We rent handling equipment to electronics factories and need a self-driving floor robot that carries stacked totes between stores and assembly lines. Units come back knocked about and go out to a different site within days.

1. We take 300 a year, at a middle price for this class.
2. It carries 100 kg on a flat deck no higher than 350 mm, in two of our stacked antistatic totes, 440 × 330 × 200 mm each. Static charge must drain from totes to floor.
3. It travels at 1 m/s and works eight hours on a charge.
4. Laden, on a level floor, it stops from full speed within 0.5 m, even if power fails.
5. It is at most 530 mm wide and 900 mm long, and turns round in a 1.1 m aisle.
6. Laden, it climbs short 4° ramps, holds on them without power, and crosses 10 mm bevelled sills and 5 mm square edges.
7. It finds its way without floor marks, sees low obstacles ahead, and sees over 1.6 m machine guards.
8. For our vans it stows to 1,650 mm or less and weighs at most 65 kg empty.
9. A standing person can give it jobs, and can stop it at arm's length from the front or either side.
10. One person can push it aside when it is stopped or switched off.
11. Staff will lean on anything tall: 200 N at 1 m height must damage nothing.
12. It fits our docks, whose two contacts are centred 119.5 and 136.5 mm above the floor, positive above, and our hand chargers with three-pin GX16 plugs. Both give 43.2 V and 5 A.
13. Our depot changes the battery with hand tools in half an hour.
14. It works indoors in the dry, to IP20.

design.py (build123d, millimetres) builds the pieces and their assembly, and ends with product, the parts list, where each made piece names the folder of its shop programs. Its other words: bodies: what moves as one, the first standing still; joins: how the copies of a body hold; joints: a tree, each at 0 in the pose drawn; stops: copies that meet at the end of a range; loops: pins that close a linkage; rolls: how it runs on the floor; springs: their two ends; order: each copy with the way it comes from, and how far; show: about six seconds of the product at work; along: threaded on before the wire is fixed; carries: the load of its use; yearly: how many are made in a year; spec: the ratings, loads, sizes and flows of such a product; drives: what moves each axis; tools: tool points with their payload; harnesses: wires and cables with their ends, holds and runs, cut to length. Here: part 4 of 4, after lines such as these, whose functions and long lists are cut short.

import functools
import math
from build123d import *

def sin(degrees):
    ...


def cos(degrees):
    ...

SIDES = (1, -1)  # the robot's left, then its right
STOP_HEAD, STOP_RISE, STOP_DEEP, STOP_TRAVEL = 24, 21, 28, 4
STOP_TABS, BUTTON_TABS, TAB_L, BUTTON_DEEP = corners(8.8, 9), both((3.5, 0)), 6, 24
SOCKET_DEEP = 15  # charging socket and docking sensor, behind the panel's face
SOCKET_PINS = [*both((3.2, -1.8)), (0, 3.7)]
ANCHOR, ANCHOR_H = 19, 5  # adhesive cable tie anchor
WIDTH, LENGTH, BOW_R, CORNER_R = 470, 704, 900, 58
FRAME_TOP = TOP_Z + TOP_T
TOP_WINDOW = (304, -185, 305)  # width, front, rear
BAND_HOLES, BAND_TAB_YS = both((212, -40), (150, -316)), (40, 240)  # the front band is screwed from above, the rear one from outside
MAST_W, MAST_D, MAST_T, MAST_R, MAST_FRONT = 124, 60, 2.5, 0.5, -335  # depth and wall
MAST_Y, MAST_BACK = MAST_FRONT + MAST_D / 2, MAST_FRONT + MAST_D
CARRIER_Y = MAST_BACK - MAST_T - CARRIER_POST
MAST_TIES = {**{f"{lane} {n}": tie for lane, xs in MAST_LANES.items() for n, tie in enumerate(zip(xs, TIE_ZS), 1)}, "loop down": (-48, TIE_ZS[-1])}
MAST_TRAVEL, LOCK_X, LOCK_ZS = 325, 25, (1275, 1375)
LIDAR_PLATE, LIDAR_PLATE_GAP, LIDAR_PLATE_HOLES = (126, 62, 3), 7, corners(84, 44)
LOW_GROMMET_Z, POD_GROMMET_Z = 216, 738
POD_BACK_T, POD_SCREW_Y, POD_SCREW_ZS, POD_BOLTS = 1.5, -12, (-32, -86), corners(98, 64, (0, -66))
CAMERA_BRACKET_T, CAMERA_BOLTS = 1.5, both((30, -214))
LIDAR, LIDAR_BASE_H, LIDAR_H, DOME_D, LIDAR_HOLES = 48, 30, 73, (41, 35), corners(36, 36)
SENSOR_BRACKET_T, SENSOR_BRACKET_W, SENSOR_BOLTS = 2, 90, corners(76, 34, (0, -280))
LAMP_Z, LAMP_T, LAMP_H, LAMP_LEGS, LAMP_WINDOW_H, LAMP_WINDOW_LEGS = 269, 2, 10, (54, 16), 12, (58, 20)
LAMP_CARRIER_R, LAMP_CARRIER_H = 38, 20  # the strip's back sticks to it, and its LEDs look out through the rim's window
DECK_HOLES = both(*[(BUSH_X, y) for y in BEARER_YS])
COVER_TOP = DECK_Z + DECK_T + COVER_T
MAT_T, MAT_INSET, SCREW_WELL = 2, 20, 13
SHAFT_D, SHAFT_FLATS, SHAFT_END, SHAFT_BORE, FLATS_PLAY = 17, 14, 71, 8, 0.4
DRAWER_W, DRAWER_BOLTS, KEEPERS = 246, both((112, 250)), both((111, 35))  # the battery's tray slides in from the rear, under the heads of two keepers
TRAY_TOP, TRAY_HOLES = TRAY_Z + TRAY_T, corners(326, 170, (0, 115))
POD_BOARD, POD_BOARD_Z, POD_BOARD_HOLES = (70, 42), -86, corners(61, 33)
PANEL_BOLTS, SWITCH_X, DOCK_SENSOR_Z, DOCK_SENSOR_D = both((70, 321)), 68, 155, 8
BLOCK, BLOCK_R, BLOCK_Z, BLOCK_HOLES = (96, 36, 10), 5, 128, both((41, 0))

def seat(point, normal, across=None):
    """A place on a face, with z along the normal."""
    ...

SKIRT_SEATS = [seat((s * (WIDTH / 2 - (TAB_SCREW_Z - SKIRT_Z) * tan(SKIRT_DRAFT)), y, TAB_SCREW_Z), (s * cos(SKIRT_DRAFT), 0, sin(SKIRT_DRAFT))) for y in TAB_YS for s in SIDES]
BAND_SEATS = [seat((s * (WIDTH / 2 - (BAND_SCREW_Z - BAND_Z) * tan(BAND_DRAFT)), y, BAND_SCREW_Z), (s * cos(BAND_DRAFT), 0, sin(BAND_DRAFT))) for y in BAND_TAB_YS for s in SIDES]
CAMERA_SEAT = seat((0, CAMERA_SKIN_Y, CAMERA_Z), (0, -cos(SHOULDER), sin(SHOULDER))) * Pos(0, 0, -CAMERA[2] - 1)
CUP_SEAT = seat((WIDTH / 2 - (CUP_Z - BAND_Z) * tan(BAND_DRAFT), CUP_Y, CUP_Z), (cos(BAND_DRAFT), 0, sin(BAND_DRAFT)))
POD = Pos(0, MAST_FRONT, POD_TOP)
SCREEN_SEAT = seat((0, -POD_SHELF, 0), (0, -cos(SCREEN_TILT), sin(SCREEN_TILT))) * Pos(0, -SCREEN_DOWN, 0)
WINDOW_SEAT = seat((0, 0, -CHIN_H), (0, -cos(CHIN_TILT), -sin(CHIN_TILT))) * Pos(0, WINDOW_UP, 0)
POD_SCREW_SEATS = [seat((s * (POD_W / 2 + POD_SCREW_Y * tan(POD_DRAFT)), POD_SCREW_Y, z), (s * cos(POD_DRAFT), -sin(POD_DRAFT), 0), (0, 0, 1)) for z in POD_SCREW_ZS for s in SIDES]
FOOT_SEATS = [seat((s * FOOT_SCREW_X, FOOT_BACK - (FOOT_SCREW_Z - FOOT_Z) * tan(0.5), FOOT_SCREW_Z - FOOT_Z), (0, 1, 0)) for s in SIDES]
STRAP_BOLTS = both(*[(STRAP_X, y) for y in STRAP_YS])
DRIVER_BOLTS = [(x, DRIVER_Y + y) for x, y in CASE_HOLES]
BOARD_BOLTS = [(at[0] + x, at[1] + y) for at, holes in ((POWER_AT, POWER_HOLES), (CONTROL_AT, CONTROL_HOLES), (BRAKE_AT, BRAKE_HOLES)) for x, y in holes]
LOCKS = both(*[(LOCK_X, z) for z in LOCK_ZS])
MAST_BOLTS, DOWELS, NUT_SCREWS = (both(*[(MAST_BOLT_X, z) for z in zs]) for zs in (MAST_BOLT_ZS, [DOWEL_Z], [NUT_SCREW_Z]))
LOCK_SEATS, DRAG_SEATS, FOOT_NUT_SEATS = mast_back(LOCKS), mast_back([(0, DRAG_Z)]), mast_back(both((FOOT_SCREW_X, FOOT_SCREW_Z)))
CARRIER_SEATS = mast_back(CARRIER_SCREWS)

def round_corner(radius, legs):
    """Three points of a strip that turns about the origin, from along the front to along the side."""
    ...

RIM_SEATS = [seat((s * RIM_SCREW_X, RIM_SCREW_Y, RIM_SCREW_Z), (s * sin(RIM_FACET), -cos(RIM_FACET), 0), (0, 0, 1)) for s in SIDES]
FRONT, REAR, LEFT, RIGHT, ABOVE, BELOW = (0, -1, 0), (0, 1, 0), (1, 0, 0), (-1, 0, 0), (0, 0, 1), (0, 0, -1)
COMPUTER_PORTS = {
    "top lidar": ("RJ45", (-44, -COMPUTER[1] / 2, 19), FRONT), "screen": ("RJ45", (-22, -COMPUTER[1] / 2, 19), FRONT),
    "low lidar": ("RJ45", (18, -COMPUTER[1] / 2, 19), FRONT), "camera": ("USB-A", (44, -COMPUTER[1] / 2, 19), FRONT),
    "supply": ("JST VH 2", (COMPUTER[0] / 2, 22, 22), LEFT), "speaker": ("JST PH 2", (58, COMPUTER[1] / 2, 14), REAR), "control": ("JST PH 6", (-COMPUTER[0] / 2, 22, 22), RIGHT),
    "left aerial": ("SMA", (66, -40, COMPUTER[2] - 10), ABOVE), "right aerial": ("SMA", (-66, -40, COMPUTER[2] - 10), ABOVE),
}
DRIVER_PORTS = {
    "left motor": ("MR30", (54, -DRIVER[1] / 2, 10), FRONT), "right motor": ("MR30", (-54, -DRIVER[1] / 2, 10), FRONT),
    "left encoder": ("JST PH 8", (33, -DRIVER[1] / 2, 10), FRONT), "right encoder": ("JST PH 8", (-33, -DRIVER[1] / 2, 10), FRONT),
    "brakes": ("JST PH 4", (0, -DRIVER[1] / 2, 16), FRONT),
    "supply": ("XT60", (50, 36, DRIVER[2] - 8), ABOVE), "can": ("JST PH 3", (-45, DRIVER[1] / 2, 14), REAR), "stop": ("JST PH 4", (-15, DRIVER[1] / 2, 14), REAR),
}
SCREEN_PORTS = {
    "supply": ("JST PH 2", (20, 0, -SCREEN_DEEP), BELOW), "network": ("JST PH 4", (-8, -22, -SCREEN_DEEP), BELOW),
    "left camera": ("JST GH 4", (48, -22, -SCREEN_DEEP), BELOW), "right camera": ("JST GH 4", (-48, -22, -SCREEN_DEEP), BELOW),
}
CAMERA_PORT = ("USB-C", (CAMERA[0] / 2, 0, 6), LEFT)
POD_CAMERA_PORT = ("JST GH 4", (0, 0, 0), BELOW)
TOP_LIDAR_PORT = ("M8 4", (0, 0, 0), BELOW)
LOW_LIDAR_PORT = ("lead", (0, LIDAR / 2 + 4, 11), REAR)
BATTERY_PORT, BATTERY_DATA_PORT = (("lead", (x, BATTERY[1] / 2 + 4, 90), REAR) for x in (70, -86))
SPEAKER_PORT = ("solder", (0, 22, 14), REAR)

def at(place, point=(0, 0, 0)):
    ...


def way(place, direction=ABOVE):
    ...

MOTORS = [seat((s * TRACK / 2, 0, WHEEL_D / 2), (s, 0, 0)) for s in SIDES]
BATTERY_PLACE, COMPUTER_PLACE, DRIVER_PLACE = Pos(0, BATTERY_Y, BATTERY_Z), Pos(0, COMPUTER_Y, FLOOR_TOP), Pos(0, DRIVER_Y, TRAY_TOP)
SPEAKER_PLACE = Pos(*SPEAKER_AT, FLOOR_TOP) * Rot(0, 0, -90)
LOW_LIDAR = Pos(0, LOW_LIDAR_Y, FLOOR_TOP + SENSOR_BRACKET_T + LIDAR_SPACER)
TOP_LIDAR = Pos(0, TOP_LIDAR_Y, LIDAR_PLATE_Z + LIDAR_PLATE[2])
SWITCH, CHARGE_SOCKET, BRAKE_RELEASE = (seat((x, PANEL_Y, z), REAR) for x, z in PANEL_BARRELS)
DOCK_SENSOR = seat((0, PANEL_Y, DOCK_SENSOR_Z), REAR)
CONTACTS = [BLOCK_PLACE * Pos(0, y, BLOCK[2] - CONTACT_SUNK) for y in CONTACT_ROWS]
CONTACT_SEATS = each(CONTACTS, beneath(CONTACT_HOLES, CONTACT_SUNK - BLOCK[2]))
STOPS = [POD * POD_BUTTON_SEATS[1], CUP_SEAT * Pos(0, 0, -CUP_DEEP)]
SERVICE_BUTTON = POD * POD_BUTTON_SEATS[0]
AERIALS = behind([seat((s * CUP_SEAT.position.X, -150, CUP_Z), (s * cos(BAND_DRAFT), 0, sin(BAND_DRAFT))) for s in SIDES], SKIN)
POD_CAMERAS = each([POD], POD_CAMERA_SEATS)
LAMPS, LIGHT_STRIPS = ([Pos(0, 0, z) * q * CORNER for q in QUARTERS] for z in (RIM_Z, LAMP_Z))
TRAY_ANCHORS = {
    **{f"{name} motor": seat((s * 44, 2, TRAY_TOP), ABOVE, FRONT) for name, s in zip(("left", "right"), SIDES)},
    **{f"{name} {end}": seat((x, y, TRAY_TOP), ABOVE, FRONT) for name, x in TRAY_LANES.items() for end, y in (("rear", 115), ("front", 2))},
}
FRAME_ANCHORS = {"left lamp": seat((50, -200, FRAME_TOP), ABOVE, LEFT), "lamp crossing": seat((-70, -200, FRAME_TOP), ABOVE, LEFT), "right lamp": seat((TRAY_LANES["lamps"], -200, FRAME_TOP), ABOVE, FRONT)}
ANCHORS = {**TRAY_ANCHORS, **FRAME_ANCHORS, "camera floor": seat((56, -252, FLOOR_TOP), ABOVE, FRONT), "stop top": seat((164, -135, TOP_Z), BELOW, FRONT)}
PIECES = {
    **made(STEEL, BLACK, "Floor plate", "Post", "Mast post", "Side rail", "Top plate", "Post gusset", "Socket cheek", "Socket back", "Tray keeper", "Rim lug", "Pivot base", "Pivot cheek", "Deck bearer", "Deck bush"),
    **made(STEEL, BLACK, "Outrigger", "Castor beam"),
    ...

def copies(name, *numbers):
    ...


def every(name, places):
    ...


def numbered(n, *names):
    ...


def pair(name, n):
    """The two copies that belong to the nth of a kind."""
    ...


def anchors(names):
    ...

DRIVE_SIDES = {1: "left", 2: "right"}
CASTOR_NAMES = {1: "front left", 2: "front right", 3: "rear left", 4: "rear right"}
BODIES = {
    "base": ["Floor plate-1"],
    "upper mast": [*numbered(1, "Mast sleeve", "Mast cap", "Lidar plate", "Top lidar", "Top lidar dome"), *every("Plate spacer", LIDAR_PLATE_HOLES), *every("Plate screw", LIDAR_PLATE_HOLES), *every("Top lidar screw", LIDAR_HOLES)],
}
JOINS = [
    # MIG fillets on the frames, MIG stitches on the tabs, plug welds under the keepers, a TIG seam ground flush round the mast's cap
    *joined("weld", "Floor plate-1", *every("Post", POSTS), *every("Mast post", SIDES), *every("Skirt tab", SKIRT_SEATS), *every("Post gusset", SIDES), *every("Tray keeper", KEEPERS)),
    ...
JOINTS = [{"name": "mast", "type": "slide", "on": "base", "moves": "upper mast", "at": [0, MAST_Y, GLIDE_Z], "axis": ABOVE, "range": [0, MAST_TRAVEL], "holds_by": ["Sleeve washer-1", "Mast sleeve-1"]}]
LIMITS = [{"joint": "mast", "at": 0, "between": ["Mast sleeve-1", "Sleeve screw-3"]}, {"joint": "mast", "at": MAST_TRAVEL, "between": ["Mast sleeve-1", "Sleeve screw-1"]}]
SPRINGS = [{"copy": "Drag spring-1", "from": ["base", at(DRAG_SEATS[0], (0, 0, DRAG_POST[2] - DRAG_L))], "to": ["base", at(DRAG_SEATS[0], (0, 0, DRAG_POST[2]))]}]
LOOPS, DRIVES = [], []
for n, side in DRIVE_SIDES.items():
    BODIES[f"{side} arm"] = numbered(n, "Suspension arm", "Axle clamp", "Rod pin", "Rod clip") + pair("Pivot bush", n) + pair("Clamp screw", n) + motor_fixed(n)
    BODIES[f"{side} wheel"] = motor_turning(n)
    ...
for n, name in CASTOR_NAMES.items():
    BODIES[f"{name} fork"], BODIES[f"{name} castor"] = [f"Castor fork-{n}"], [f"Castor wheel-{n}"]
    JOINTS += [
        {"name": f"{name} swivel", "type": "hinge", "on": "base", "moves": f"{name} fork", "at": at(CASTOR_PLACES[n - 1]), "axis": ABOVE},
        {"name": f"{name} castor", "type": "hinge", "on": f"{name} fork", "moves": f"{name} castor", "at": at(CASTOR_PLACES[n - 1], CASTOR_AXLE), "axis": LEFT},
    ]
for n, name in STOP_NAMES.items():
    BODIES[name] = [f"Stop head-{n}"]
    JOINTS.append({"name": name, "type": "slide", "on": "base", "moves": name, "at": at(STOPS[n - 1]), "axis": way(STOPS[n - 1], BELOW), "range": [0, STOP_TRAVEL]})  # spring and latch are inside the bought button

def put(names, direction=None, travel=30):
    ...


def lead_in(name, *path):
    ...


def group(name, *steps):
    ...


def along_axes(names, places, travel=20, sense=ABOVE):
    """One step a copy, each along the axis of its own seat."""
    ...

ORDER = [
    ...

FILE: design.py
    lead_in("@nose sensors", (0, 0, 4), (0, -120, 0)), put(every("Bracket screw", SENSOR_BOLTS), BELOW),
    group(
        "rear panel",
        put("Rear panel-1"), put(every("Panel nut", PANEL_BOLTS), ABOVE),
        put("Contact block-1", REAR), put(every("Block screw", BLOCK_HOLES), FRONT),
        put(every("Charging contact", CONTACTS), REAR), put(every("Contact sleeve", CONTACT_SEATS), FRONT), put(every("Contact washer", CONTACT_SEATS), FRONT), put(every("Contact screw", CONTACT_SEATS), FRONT),
        put(["Power switch-1", "Charging socket-1", "Brake release-1", "Dock sensor-1"], REAR, 40), put([*copies("Barrel nut", 1, 2, 6), "Sensor nut-1"], FRONT, 40),
    ),
    group(
        "electronics",
        put("Electronics tray-1"), put(every("Driver nut", DRIVER_BOLTS) + every("Board standoff", BOARD_BOLTS), BELOW),
        put(["Servo driver-1", "Power board-1", "Control board-1", "Brake board-1", *anchors(TRAY_ANCHORS)], ABOVE, 50),
        put(every("Driver screw", DRIVER_BOLTS) + every("Board screw", BOARD_BOLTS), ABOVE, 50),
    ),
    put("@electronics", ABOVE, 60), put(every("Tray screw", TRAY_HOLES), ABOVE),
    *[group(f"strap {n}", put(f"Battery strap-{n}"), put(f"Strap pad-{n}", BELOW, 130)) for n in (1, 2)],
    group(
        "battery",
        put("Battery tray-1"), put(every("Strap stud", STRAP_BOLTS), BELOW), put(every("Battery tray nut", DRAWER_BOLTS), ABOVE),
        put("Battery pad-1", ABOVE), put("Battery-1", ABOVE), put("@strap 1", ABOVE, 130), put("@strap 2", ABOVE, 130), put(every("Strap nut", STRAP_BOLTS), ABOVE, 130),
    ),
    put("@battery", REAR, 340), put(every("Battery tray screw", DRAWER_BOLTS), BELOW),  # it is changed the same way, with deck and electronics in place
    put("@rear panel", REAR, 60), put(every("Panel screw", PANEL_BOLTS), BELOW),
    group("carrier", put("Cable carrier-1"), put(every("Carrier standoff", CARRIER_SEATS), FRONT)),
    group("sleeve", put("Mast sleeve-1"), put("Mast cap-1", ABOVE)),
    group("top scanner", put("Lidar plate-1"), put(["Top lidar-1", "Top lidar dome-1"], ABOVE), put(every("Top lidar screw", LIDAR_HOLES), BELOW)),
    group(
        "pod back",
        put("Pod back-1"), *along_axes(every("Shell nut", POD_SCREW_SEATS), POD_SCREW_SEATS, 10, BELOW), put(every("Pod standoff", POD_BOARD_HOLES), REAR),
        put("Pod board-1", FRONT), put(every("Pod board screw", POD_BOARD_HOLES), FRONT),
    ),
    group("pod cameras", put("Camera bracket-1"), put(every("Pod camera", SIDES), way(WINDOW_SEAT)), put(copies("Pod camera screw", 1, 2, 3, 4), way(WINDOW_SEAT, BELOW))),
    group(
        "pod front",
        put("Pod shell-1"), put(["Touch panel-1", "Display-1"], way(SCREEN_SEAT), 60), put("Camera window-1", FRONT),
        put(["Stop button-1", "Stop head-1"], way(STOPS[0]), 45), put("Service button-1", way(STOPS[0]), 45), put(pair("Barrel nut", 2), way(STOPS[0], BELOW), 36),
    ),
    group(
        "mast",
        put("Mast tube-1"), put(every("Mast front nut", POD_BOLTS + CAMERA_BOLTS), FRONT), put(every("Mast back nut", SIDES) + every("Sleeve nut", LOCK_SEATS + DRAG_SEATS), REAR),
        put(every("Nut plate", SIDES), BELOW, 80), put(every("Nut plate screw", SIDES), REAR),
        put("Mast foot-1", ABOVE, 1160), *along_axes(every("Foot screw", SIDES), FOOT_SEATS), put("Grommet-1", REAR), put("Grommet-2", FRONT),
        put("@carrier", ABOVE, 1140), put(every("Carrier screw", CARRIER_SEATS), REAR),
        put("Glide pad-1", FRONT), put("Glide pad-2", REAR), put("Glide strip-1", LEFT), put("Glide strip-2", RIGHT),
        put("@sleeve", ABOVE, 520), put(every("Sleeve washer", LOCKS), REAR), put(every("Sleeve screw", LOCKS), REAR),
        *[put(name, REAR, 40) for name in ("Drag post-1", "Drag washer-1", "Drag spring-1", "Sleeve washer-5", "Drag screw-1")],
        put("@pod back", FRONT), put("@pod cameras", FRONT), put(every("Pod screw", POD_BOLTS + CAMERA_BOLTS), FRONT),
    ),
    put("@mast", FRONT, 90), *[lead_in(bolt, (0, 120, 0), (0, 0, 90)) for bolt in every("Mast bolt", MAST_BOLTS)],
    put(every("Plate spacer", LIDAR_PLATE_HOLES), ABOVE), put("@top scanner", ABOVE), put(every("Plate screw", LIDAR_PLATE_HOLES), ABOVE),
    put("@pod front", FRONT, 100), *along_axes(every("Shell screw", POD_SCREW_SEATS), POD_SCREW_SEATS),
    put("Front skirt-1", FRONT, 380), put("Rear skirt-1", REAR, 380),
    *along_axes(every("Skirt screw", SKIRT_SEATS), SKIRT_SEATS), put(pair("Skirt screw", 4), ABOVE, 150),
    group(
        "front band",
        put("Front band-1"), put("Stop cup-1", way(CUP_SEAT)), put(["Stop button-2", "Stop head-2"], way(CUP_SEAT), 60), put("Barrel nut-5", way(CUP_SEAT, BELOW), 40),
        *along_axes(every("Aerial", SIDES), AERIALS),
    ),
    put("@front band", FRONT, 380), put(every("Band screw", BAND_HOLES), ABOVE),
    *[group(f"{end} bearer", put(f"Deck bearer-{n}"), put(pair("Lamp carrier", k), out)) for end, n, k, out in (("front", 1, 1, FRONT), ("rear", 3, 2, REAR))],
    group(
        "deck frame",
        put("Left rim-1"), *[put(name, ABOVE, 40) for name in ("@front bearer", "Deck bearer-2", "@rear bearer")], put("Right rim-1", RIGHT), put(every("Deck bush", DECK_HOLES), BELOW, 50),
        *[step for name in ("Light strip", "Lamp lens") for step in along_axes(every(name, LAMPS), LAMPS, 30, (sin(45), -cos(45), 0))],  # the strips go in through the windows
    ),
    put("@deck frame", ABOVE, 60), *along_axes(every("Rim screw", SIDES), RIM_SEATS),
    group("deck", put("Deck plate-1"), put("Earth nut-1", BELOW), *[put(name, ABOVE) for name in numbered(1, "Deck cover", "Deck mat", "Earth washer", "Earth screw")]),
    put("@deck", ABOVE, 60), put(every("Deck screw", DECK_HOLES), ABOVE, 60),
    put("Rear band-1", REAR, 380), *along_axes(copies("Band screw", 5, 6, 7, 8), BAND_SEATS),  # the battery's plug and the blade fuses lie right behind it
    put("Tote-1", ABOVE), put("Tote-2", ABOVE),
]


# ---------------------------------------------------------------- wiring

# Nets of the plugs, from pin 1
CHARGE_PINS = "GND DOCK GND PLUG PLUGGED"  # the charger's plug links its third pin to GND
LINK_PINS = "+12V +5V GND VBAT_SENSE MID_SENSE VDRIVE_SENSE DOCK_SENSE RUN_A RUN_B OK_A OK_B RESET PLUGGED POWER_OFF KEY"
DRIVER_STOP_PINS, SWITCH_PINS = "STOP_A GND STOP_B GND", "START PRESSED"
POD_STOP_PINS, SIDE_STOP_PINS = "+12V_POD LOOP_A +12V_POD LOOP_B", "LOOP_A STOP_A LOOP_B STOP_B"
MAST_PINS = f"+12V_POD GND {POD_STOP_PINS} RESET"
RELEASE_PINS, BRAKE_FEED_PINS, DRIVER_BRAKE_PINS = "RESERVE FREE", "FREE GND PLUGGED", "OUT1+ OUT1- OUT2+ OUT2-"
CAN_PINS, COMPUTER_PINS, LAMP_PINS, DOCK_PINS = "CANL CANH GND", "PC_BUTTON PC_ON D+ D- GND SCREEN", "LAMP LEFT LAMP RIGHT", "DOCK_IR GND +5V"


def header(board, ref):
    return {"board": f"{board} board-1", "ref": ref}


def plugged(copy, place, port, **more):
    kind, point, out = port
    return {"on": copy, "by": kind, "at": at(place, point), "out": way(place, out), "row": way(place * seat(point, out), LEFT), **more}


def on_tabs(copy, place, tabs, depth, by="solder"):
    pins = {str(n): at(place, (x, y, -depth)) for n, (x, y) in enumerate(tabs, 1)}
    return {"on": copy, "by": by, "at": at(place, (0, 0, -depth)), "out": way(place, BELOW), "pins": pins}


def tied(d, *names, **more):
    """Ties round a bundle of that diameter."""
    return {name: {"tie": anchors([name])[0], "at": at(ANCHORS[name], (0, 0, ANCHOR_H + d / 2 + 0.1)), "along": way(ANCHORS[name], LEFT), **more} for name in names}


def carried(d, *names):
    """Ties on the mast's cable carrier."""
    return {name: {"tie": "Cable carrier-1", "at": [MAST_TIES[name][0], CARRIER_Y - d / 2 - 0.1, MAST_TIES[name][1]], "along": BELOW if name == "loop down" else ABOVE} for name in names}


def levels(lane):
    return [name for name in MAST_TIES if name.startswith(lane)]


def climb(*names):
    """From tie to tie up the carrier, with the lengths between them."""
    return [names[0], *[step for a, b in zip(names, names[1:]) for step in (round(math.dist(MAST_TIES[a], MAST_TIES[b])) + 1, b)]]


def wires(nets, first, second, size, colours, amps, start=1):
    """Pin for pin, from pin start of the first end."""
    return [[net, f"{first}.{start + n}", f"{second}.{1 + n}", f"{size} {colour}", amps] for n, (net, colour) in enumerate(zip(nets.split(), colours.split()))]


def cable(kind, d, first, second, nets="", colours="", amps=0.1):
    cores = [[net, str(n), str(n), colour, amps] for n, (net, colour) in enumerate(zip(nets.split(), colours.split()), 1)]
    return {"kind": kind, "d": d, "from": first, "to": second, **({"cores": cores} if cores else {"amps": amps})}


def harness(name, after, ends, runs, holds=None, **conductors):
    return {"name": name, "after": after, "ends": ends, "holds": holds or {}, "runs": runs, **conductors}


def covered(cover, *via):
    return {"via": via, "cover": cover}


def lamp_lead(n):
    x, y = round_corner(LAMP_CARRIER_R + LAMP_T, LAMP_LEGS)[0]
    return {"on": f"Light strip-{n}", "by": "lead", "at": at(LIGHT_STRIPS[n - 1], (x, y, 0)), "out": way(LAMPS[n - 1], RIGHT), "row": ABOVE}


def motor_harness(n):
    side, s, anchor = DRIVE_SIDES[n], SIDES[n - 1], f"{DRIVE_SIDES[n]} motor"
    phases, signals = "U V W", "+5V GND A B HALL_U HALL_V HALL_W NTC"
    return harness(
        f"{side.title()} motor", "Tray screw-1",
        {"motor": plugged(f"Motor shaft-{n}", MOTORS[n - 1], ("lead", (0, 0, -SHAFT_END), BELOW)), "phases": plugged("Servo driver-1", DRIVER_PLACE, DRIVER_PORTS[anchor], keyed="each reaches only its own side"),
         "encoder": plugged("Servo driver-1", DRIVER_PLACE, DRIVER_PORTS[f"{side} encoder"], keyed="each reaches only its own side"),
         "brake": {**header("Brake", f"J{n + 2}"), "keyed": "either will do"}},
        [covered("sleeve", "motor", 230, [s * 103, -3, 88], [s * 74, -40, 165], [s * 48, -34, 210], anchor), [anchor, 46, "phases"], [anchor, 55, "encoder"], [anchor, 62, [s * 38, 24, 244], "brake"]], tied(6.6, anchor),
        wires=wires(phases, "motor", "phases", "AWG18 silicone", "yellow green blue", 6) + wires(signals, "motor", "encoder", "AWG28 PTFE", "red black orange violet yellow green blue white", 0.05, 4)
        + wires(f"BRAKE{n}+ BRAKE{n}-", "motor", "brake", "AWG26 PTFE", "brown grey", 0.4, 12),
    )


def aerial_harness(n):
    side, s = DRIVE_SIDES[n], SIDES[n - 1]
    ends = {"aerial": plugged(f"Aerial-{n}", AERIALS[n - 1], ("lead", (0, 0, 4), ABOVE)), "radio": plugged("Computer-1", COMPUTER_PLACE, COMPUTER_PORTS[f"{side} aerial"], keyed="either will do")}
    return harness(f"{side.title()} aerial", "@front band", ends, [["aerial", 215, [s * 110, -150, 205], "radio"]], cables=[cable("coax RG178", 1.8, "aerial", "radio")])


def pod_camera_harness(n):
    side, s = DRIVE_SIDES[n], SIDES[n - 1]
    ends = {"camera": plugged(f"Pod camera-{n}", POD_CAMERAS[n - 1], POD_CAMERA_PORT), "panel": plugged("Touch panel-1", SCREEN, SCREEN_PORTS[f"{side} camera"], keyed="either will do")}
    return harness(f"{side.title()} pod camera", "Pod screw-1", ends, [["camera", 105, [s * 44, -366, 790], "panel"]], cables=[cable("4x0.08 screened cable", 2.2, "camera", "panel", "+5V D- D+ GND", "red white green black", 0.3)])


SCREEN = POD * SCREEN_SEAT
LANE = 115  # of cable between the two anchors of a lane
ON_CARRIER, IN_BASE = "Carrier standoff-1", "Mast bolt-1"  # the mast's cables are tied to their carrier on the bench, and plugged in once the mast stands
CONTACT_RINGS = [{"on": f"Contact screw-{n}", "by": "ring M4", "at": at(CONTACT_SEATS[n - 1]), "out": LEFT, "row": FRONT} for n in (1, 3)]

# Rails
#   VBAT     battery, 38.4 V, fuse 15 A on AWG14; charged at 43.2 V and 5 A from the contacts or the socket, by a pair of diodes each and a 7.5 A fuse (Battery, Charging)
#   VDRIVE   VBAT through the stop relays K1 and K2, precharged through 47 ohm; 8 A rated and 15 A peak, to the servo driver (Drive supply)
#   +12V_PC  converter U1, 12 V 5 A, loaded with 3.6 A: the computer, and through it both lidars, the low camera and the speaker (Front supplies)
#   +12V     converter U2, 12 V 5 A, loaded with 1.4 A: lamps, and by a 2 A fuse the stop loops with the relay coils, and the touch panel with its two cameras (Board link, Mast)
#   +5V      regulator U3, 5 V 0.5 A: control board, with its own 3.3 V, and the docking receiver (Board link)
#   +24V     the brake board's converter, 24 V 0.8 A, fed from the battery ahead of the main fuse by a 1.5 A fuse and the brake release switch (Brake release, Front supplies)
# Loads and inputs
#   hub motors with their encoders, Hall sensors and thermistors: servo driver, 15 A a channel; their brakes: its brake outputs, 24 V 0.4 A to release, through the brake board (Left motor, Right motor, Driver brakes)
#   brake release switch: changes both brakes over to +24V and holds the drive relays off, so that the robot can be pushed when stopped or switched off (Brake release)
#   servo driver, and the battery's charge, current and temperature: control board (CAN, Battery data); control board: computer (Control link)
#   stop buttons: two loops, each through one contact of both buttons to one relay's coil and one of the driver's stop inputs; either loop cuts the drives
#     and lets the brakes fall at once, without the controller, which reads both (Pod stop, Mast, Side stop, Driver stop)
#   service button: control board, which tests each relay in turn and restarts the drives (Service button)
#   charger's plug: holds both relays off; it and the voltage at the contacts are read by the control board (Charging, Board link)
#   power switch: starts both converters, which then hold themselves on. On a second press, or at 10% of charge, the control board has both computers shut down,
#     waits for PC_ON to end, and only then lets go by POWER_OFF; what is left in the battery frees the brakes for four hours (Power switch, Board link, Control link)
#   docking receiver and lamps: control board (Dock sensor, Front lamps, Rear lamps)
#   static charge: mat, earth screw, deck plate, deck screws, frame and drain strap, on seats that are masked for coating
#   lidars, low camera, touch panel, aerials and speaker: computer, each by the cable of its name; there is no fan
HARNESSES = [
    harness("Speaker", "Speaker screw-1", {"speaker": plugged("Speaker-1", SPEAKER_PLACE, SPEAKER_PORT, pitch=8), "amplifier": plugged("Computer-1", COMPUTER_PLACE, COMPUTER_PORTS["speaker"])},
            [covered("twisted", "speaker", 62, [52, -28, 100], "amplifier")], wires=wires("SPK+ SPK-", "speaker", "amplifier", "AWG24", "red black", 0.8)),
    harness("Low lidar", "Bracket screw-1", {"lidar": plugged("Low lidar-1", LOW_LIDAR, LOW_LIDAR_PORT), "port": plugged("Computer-1", COMPUTER_PLACE, COMPUTER_PORTS["low lidar"], keyed="blue boot")},
            [["lidar", 75, "port"]], cables=[cable("Cat6 slim patch cable", 3.6, "lidar", "port")]),
    harness("Low camera", "Bracket screw-1", {"camera": plugged("Low camera-1", CAMERA_SEAT, CAMERA_PORT), "port": plugged("Computer-1", COMPUTER_PLACE, COMPUTER_PORTS["camera"])},
            [["camera", 90, [73, -300, 100], "camera floor", 70, "port"]], tied(3.2, "camera floor"), cables=[cable("USB cable", 3.2, "camera", "port", amps=0.4)]),
    motor_harness(1), motor_harness(2),
    harness("Drive supply", "Tray screw-1", {"board": header("Power", "J2"), "driver": plugged("Servo driver-1", DRIVER_PLACE, DRIVER_PORTS["supply"])},
            [["board", 95, [48, 170, 272], "driver"]], wires=wires("GND VDRIVE", "board", "driver", "AWG14 silicone", "black red", 8)),
    harness("Front supplies", "Tray screw-1",
            {"board": header("Power", "J5"), "computer": plugged("Computer-1", COMPUTER_PLACE, COMPUTER_PORTS["supply"]), "feed": header("Power", "J10"), "release": header("Brake", "J1")},
            [covered("twisted", "board", 105, [85, 175, 250], "computer rear"), ["feed", 140, [88, 186, 262], "computer rear"], ["computer rear", LANE, "computer front"],
             covered("twisted", "computer front", 175, [104, -50, 190], [104, -88, 125], "computer"), ["computer front", 120, [60, -20, 250], "release"]], tied(4.6, "computer rear", "computer front"),
            wires=wires("+12V_PC GND", "board", "computer", "AWG20", "yellow black", 3.6) + wires(BRAKE_FEED_PINS, "feed", "release", "AWG24", "red black white", 0.7)),
    harness("Driver brakes", "Tray screw-1", {"board": header("Brake", "J2"), "driver": plugged("Servo driver-1", DRIVER_PLACE, DRIVER_PORTS["brakes"])},
            [["board", 56, [0, 30, 246], "driver"]], wires=wires(DRIVER_BRAKE_PINS, "board", "driver", "AWG26", "brown grey orange white", 0.4)),
    harness("Board link", "Tray screw-1", {"power": header("Power", "J8"), "control": header("Control", "J1")},
            [["power", 80, [-33, 225, 252], "control"]], wires=wires(LINK_PINS, "power", "control", "AWG24", "yellow red black white green orange violet grey blue brown pink white green orange blue", 0.4)),
    harness("CAN", "Tray screw-1", {"board": header("Control", "J2"), "driver": plugged("Servo driver-1", DRIVER_PLACE, DRIVER_PORTS["can"])},
            [covered("twisted", "board", 65, [-62, 184, 243], "driver")], wires=wires(CAN_PINS, "board", "driver", "AWG26", "green yellow black", 0.05)),
    harness("Driver stop", "Tray screw-1", {"board": header("Power", "J9"), "driver": plugged("Servo driver-1", DRIVER_PLACE, DRIVER_PORTS["stop"])},
            [["board", 65, [-10, 178, 243], "driver"]], wires=wires(DRIVER_STOP_PINS, "board", "driver", "AWG24", "red black brown black", 0.02)),
    harness("Control link", "Tray screw-1", {"board": header("Control", "J3"), "computer": plugged("Computer-1", COMPUTER_PLACE, COMPUTER_PORTS["control"])},
            [["board", 115, [-95, 172, 255], "control rear", LANE, "control front", 185, [-108, -50, 190], [-110, -88, 130], "computer"]], tied(3.4, "control rear", "control front"),
            cables=[cable("6x0.08 screened twisted-pair cable", 3.4, "board", "computer", COMPUTER_PINS, "yellow brown green white black grey")]),
    harness("Charging", "Panel screw-1", {"board": header("Power", "J3"), "plus": CONTACT_RINGS[0], "minus": CONTACT_RINGS[1], "socket": on_tabs("Charging socket-1", CHARGE_SOCKET, SOCKET_PINS, SOCKET_DEEP)},
            [["board", 75, "fork"], ["fork", 60, "plus"], ["fork", 75, "minus"], ["fork", 88, "socket"]], {"fork": {"at": [18, 300, 165], "along": BELOW}},
            wires=[["GND", "board.1", "minus.1", "AWG18 silicone black", 5], ["DOCK", "board.2", "plus.1", "AWG18 silicone red", 5], *wires("GND PLUG", "board", "socket", "AWG18 silicone", "black red", 5, 3),
                   ["PLUGGED", "board.5", "socket.3", "AWG22 silicone white", 0.01]]),
    harness("Power switch", "Panel screw-1", {"board": header("Power", "J4"), "switch": on_tabs("Power switch-1", SWITCH, BUTTON_TABS, BUTTON_DEEP + TAB_L)},
            [covered("twisted", "board", 170, [-20, 272, 244], [-50, 290, 200], [-66, 288, 150], "switch")], wires=wires(SWITCH_PINS, "board", "switch", "AWG24", "white black", 0.01)),
    harness("Brake release", "Panel screw-1", {"board": header("Power", "J11"), "switch": on_tabs("Brake release-1", BRAKE_RELEASE, BUTTON_TABS, BUTTON_DEEP + TAB_L)},
            [covered("twisted", "board", 160, [100, 284, 244], [98, 296, 200], [78, 286, 154], "switch")], wires=wires(RELEASE_PINS, "board", "switch", "AWG24", "red orange", 0.7)),
    harness("Dock sensor", "Panel screw-1", {"board": header("Control", "J6"), "sensor": plugged("Dock sensor-1", DOCK_SENSOR, ("lead", (0, 0, -SOCKET_DEEP), BELOW))},
            [covered("twisted", "board", 170, [-66, 270, 244], [-35, 300, 205], [-6, 304, 162], "sensor")], wires=wires(DOCK_PINS, "board", "sensor", "AWG26", "white black red", 0.01)),
    harness("Mast", ON_CARRIER, {"board": {**header("Power", "J6"), "after": IN_BASE}, "pod": {**header("Pod", "J1"), "after": "Pod screw-1"}},
            [covered("braid", "board", 105, [104, 172, 250], "pod rear", LANE, "pod front", 385, [62, -150, 220], [8, MAST_BACK, LOW_GROMMET_Z + 3], *climb(*levels("pod")), 122, [8, MAST_FRONT, POD_GROMMET_Z], "pod")],
            {**tied(5.5, "pod rear", "pod front", after=IN_BASE), **carried(5.5, *levels("pod"))}, wires=wires(MAST_PINS, "board", "pod", "AWG22", "yellow black red orange brown violet grey", 0.8)),
    harness("Touch panel", ON_CARRIER, {"port": plugged("Computer-1", COMPUTER_PLACE, COMPUTER_PORTS["screen"], after=IN_BASE, keyed="grey boot"), "panel": plugged("Touch panel-1", SCREEN, SCREEN_PORTS["network"])},
            [["port", 235, [-20, -218, 160], [0, MAST_BACK, LOW_GROMMET_Z - 4], *climb(*levels("screen")), 216, [-6, MAST_FRONT, POD_GROMMET_Z], [-30, -362, 765], "panel"]], carried(3.6, *levels("screen")),
            cables=[cable("Cat6 slim patch cable", 3.6, "port", "panel")]),
    harness("Top lidar", ON_CARRIER, {"port": plugged("Computer-1", COMPUTER_PLACE, COMPUTER_PORTS["top lidar"], after=IN_BASE, keyed="yellow boot"), "lidar": plugged("Top lidar-1", TOP_LIDAR, TOP_LIDAR_PORT)},
            [["port", 250, [-38, -212, 165], [-28, -228, 198], [-8, MAST_BACK, LOW_GROMMET_Z + 3], *climb(*levels("top lidar")), 80, [-28, -294, 1360], "loop down", 520, [-48, -300, 1160], [-20, -310, 1118], [8, -314, 1160], "lidar"]],
            carried(3.6, *levels("top lidar"), "loop down"), cables=[cable("Cat6 slim patch cable", 3.6, "port", "lidar")]),
    harness("Panel supply", "Pod screw-1", {"board": header("Pod", "J4"), "panel": plugged("Touch panel-1", SCREEN, SCREEN_PORTS["supply"])},
            [covered("twisted", "board", 105, [58, -374, 815], "panel")], wires=wires("+12V_PANEL GND", "board", "panel", "AWG24", "yellow black", 0.8)),
    harness("Pod stop", "Pod screw-1", {"board": header("Pod", "J2"), "button": on_tabs("Stop button-1", STOPS[0], STOP_TABS, STOP_DEEP + TAB_L)},
            [["board", 90, [-50, -372, 815], "button"]], wires=wires(POD_STOP_PINS, "board", "button", "AWG24", "red orange brown violet", 0.12)),

    harness("Service button", "Pod screw-1", {"board": header("Pod", "J3"), "button": on_tabs("Service button-1", SERVICE_BUTTON, BUTTON_TABS, BUTTON_DEEP + TAB_L)},
            [["board", 90, [0, -370, 832], "button"]], wires=wires("BUTTON GND", "board", "button", "AWG24", "grey black", 0.01)),
    pod_camera_harness(1), pod_camera_harness(2),
    harness("Side stop", "@front band", {"board": header("Power", "J7"), "button": on_tabs("Stop button-2", STOPS[1], STOP_TABS, STOP_DEEP + TAB_L, "spade 2.8")},
            [covered("sleeve", "board", 105, [125, 172, 248], "stop rear", LANE, "stop front", 145, "stop top", 115, [144, -192, 218], "button")], tied(4, "stop rear", "stop front", "stop top"),
            wires=wires(SIDE_STOP_PINS, "board", "button", "AWG24", "orange red violet brown", 0.12)),
    aerial_harness(1), aerial_harness(2),
    harness("Front lamps", "@deck frame", {"board": {**header("Control", "J4"), "keyed": "either will do"}, "left": lamp_lead(1), "right": lamp_lead(2)},
            [["board", 100, [-120, 175, 245], "lamps rear", LANE, "lamps front"], ["lamps front", 210, "right lamp", 140, [-114, -250, 259], [-107, -310, 268], "right"],
             ["lamps front", 235, [-100, -175, 258], "lamp crossing", 122, "left lamp", 172, [100, -235, 259], [107, -310, 268], "left"]],
            {**tied(3.4, "lamps rear", "lamps front"), **tied(2.8, *FRAME_ANCHORS)},
            wires=wires("LAMP LEFT", "board", "left", "AWG24", "red blue", 0.1) + wires("LAMP RIGHT", "board", "right", "AWG24", "red green", 0.1, 3)),
    harness("Rear lamps", "@deck frame", {"board": {**header("Control", "J5"), "keyed": "either will do"}, "left": lamp_lead(3), "right": lamp_lead(4)},
            [["board", 90, "right tape"], ["right tape", 85, [-70, 322, 266], "right"], ["right tape", 147, "left tape", 76, "left"]],
            {f"{side} tape": {"by": "tape", "on": "Top plate-1", "at": [x, TOP_WINDOW[2] + 5, FRAME_TOP + 2], "along": LEFT} for side, x in (("right", -85), ("left", 60))},
            wires=wires("LAMP LEFT", "board", "left", "AWG24", "red blue", 0.1) + wires("LAMP RIGHT", "board", "right", "AWG24", "red green", 0.1, 3)),
    harness("Battery data", "Panel screw-1", {"battery": plugged("Battery-1", BATTERY_PLACE, BATTERY_DATA_PORT), "board": {**header("Control", "J8"), "keyed": "either CAN socket will do"}},
            [covered("twisted", "battery", 130, [-92, 296, 205], [-100, 275, 246], "board")], wires=wires(CAN_PINS, "battery", "board", "AWG26", "green yellow black", 0.05)),
    harness("Battery", "Deck screw-1", {"battery": plugged("Battery-1", BATTERY_PLACE, BATTERY_PORT), "board": header("Power", "J1")},
            [["battery", 105, [55, 316, 202], "board"]], wires=wires("GND BAT", "battery", "board", "AWG14 silicone", "black red", 10)),
]

SWIVELS = [f"{name} swivel" for name in CASTOR_NAMES.values()]

product = {
    "name": "Factory delivery robot, 100 kg",
    "yearly": 300,
    "pieces": PIECES,
    "bodies": BODIES,
    "joins": JOINS,
    "joints": JOINTS,
    "stops": LIMITS,
    "loops": LOOPS,
    "springs": SPRINGS,
    "drives": DRIVES,
    "rolls": {"along": FRONT, "wheels": [[f"{side} wheel", f"Tyre-{n}"] for n, side in DRIVE_SIDES.items()] + [[f"{name} castor", f"Castor wheel-{n}"] for n, name in CASTOR_NAMES.items()]},
    "tools": [{"on": "Deck plate-1", "at": [0, 0, COVER_TOP + MAT_T], "payload_kg": 100}],
    "carries": [{"on": ["Deck plate-1"], "newtons": 981}],
    "harnesses": HARNESSES,
    "order": ORDER,
    "show": [
        {"move": {"mast": MAST_TRAVEL}, "seconds": 1},
        {"light": True, "move": {"roll": 700}, "seconds": 1.8},
        {"move": {"left suspension": 4, "right suspension": 4}, "seconds": 0.3},
        {"move": {"left suspension": 0, "right suspension": 0}, "seconds": 0.3},
        {"move": dict.fromkeys(SWIVELS, 180), "seconds": 0.6},
        {"move": {"roll": 0}, "seconds": 1.8},
        {"move": {"mast": 0, **dict.fromkeys(SWIVELS, 0)}, "seconds": 1},
    ],
    "spec": {"size": [WIDTH, None, None], "grams": 55000, "volts": 38.4, "watts": 120, "run_hours": 8, "ip": 20},  # for indoors only; the IP number is an estimate
}
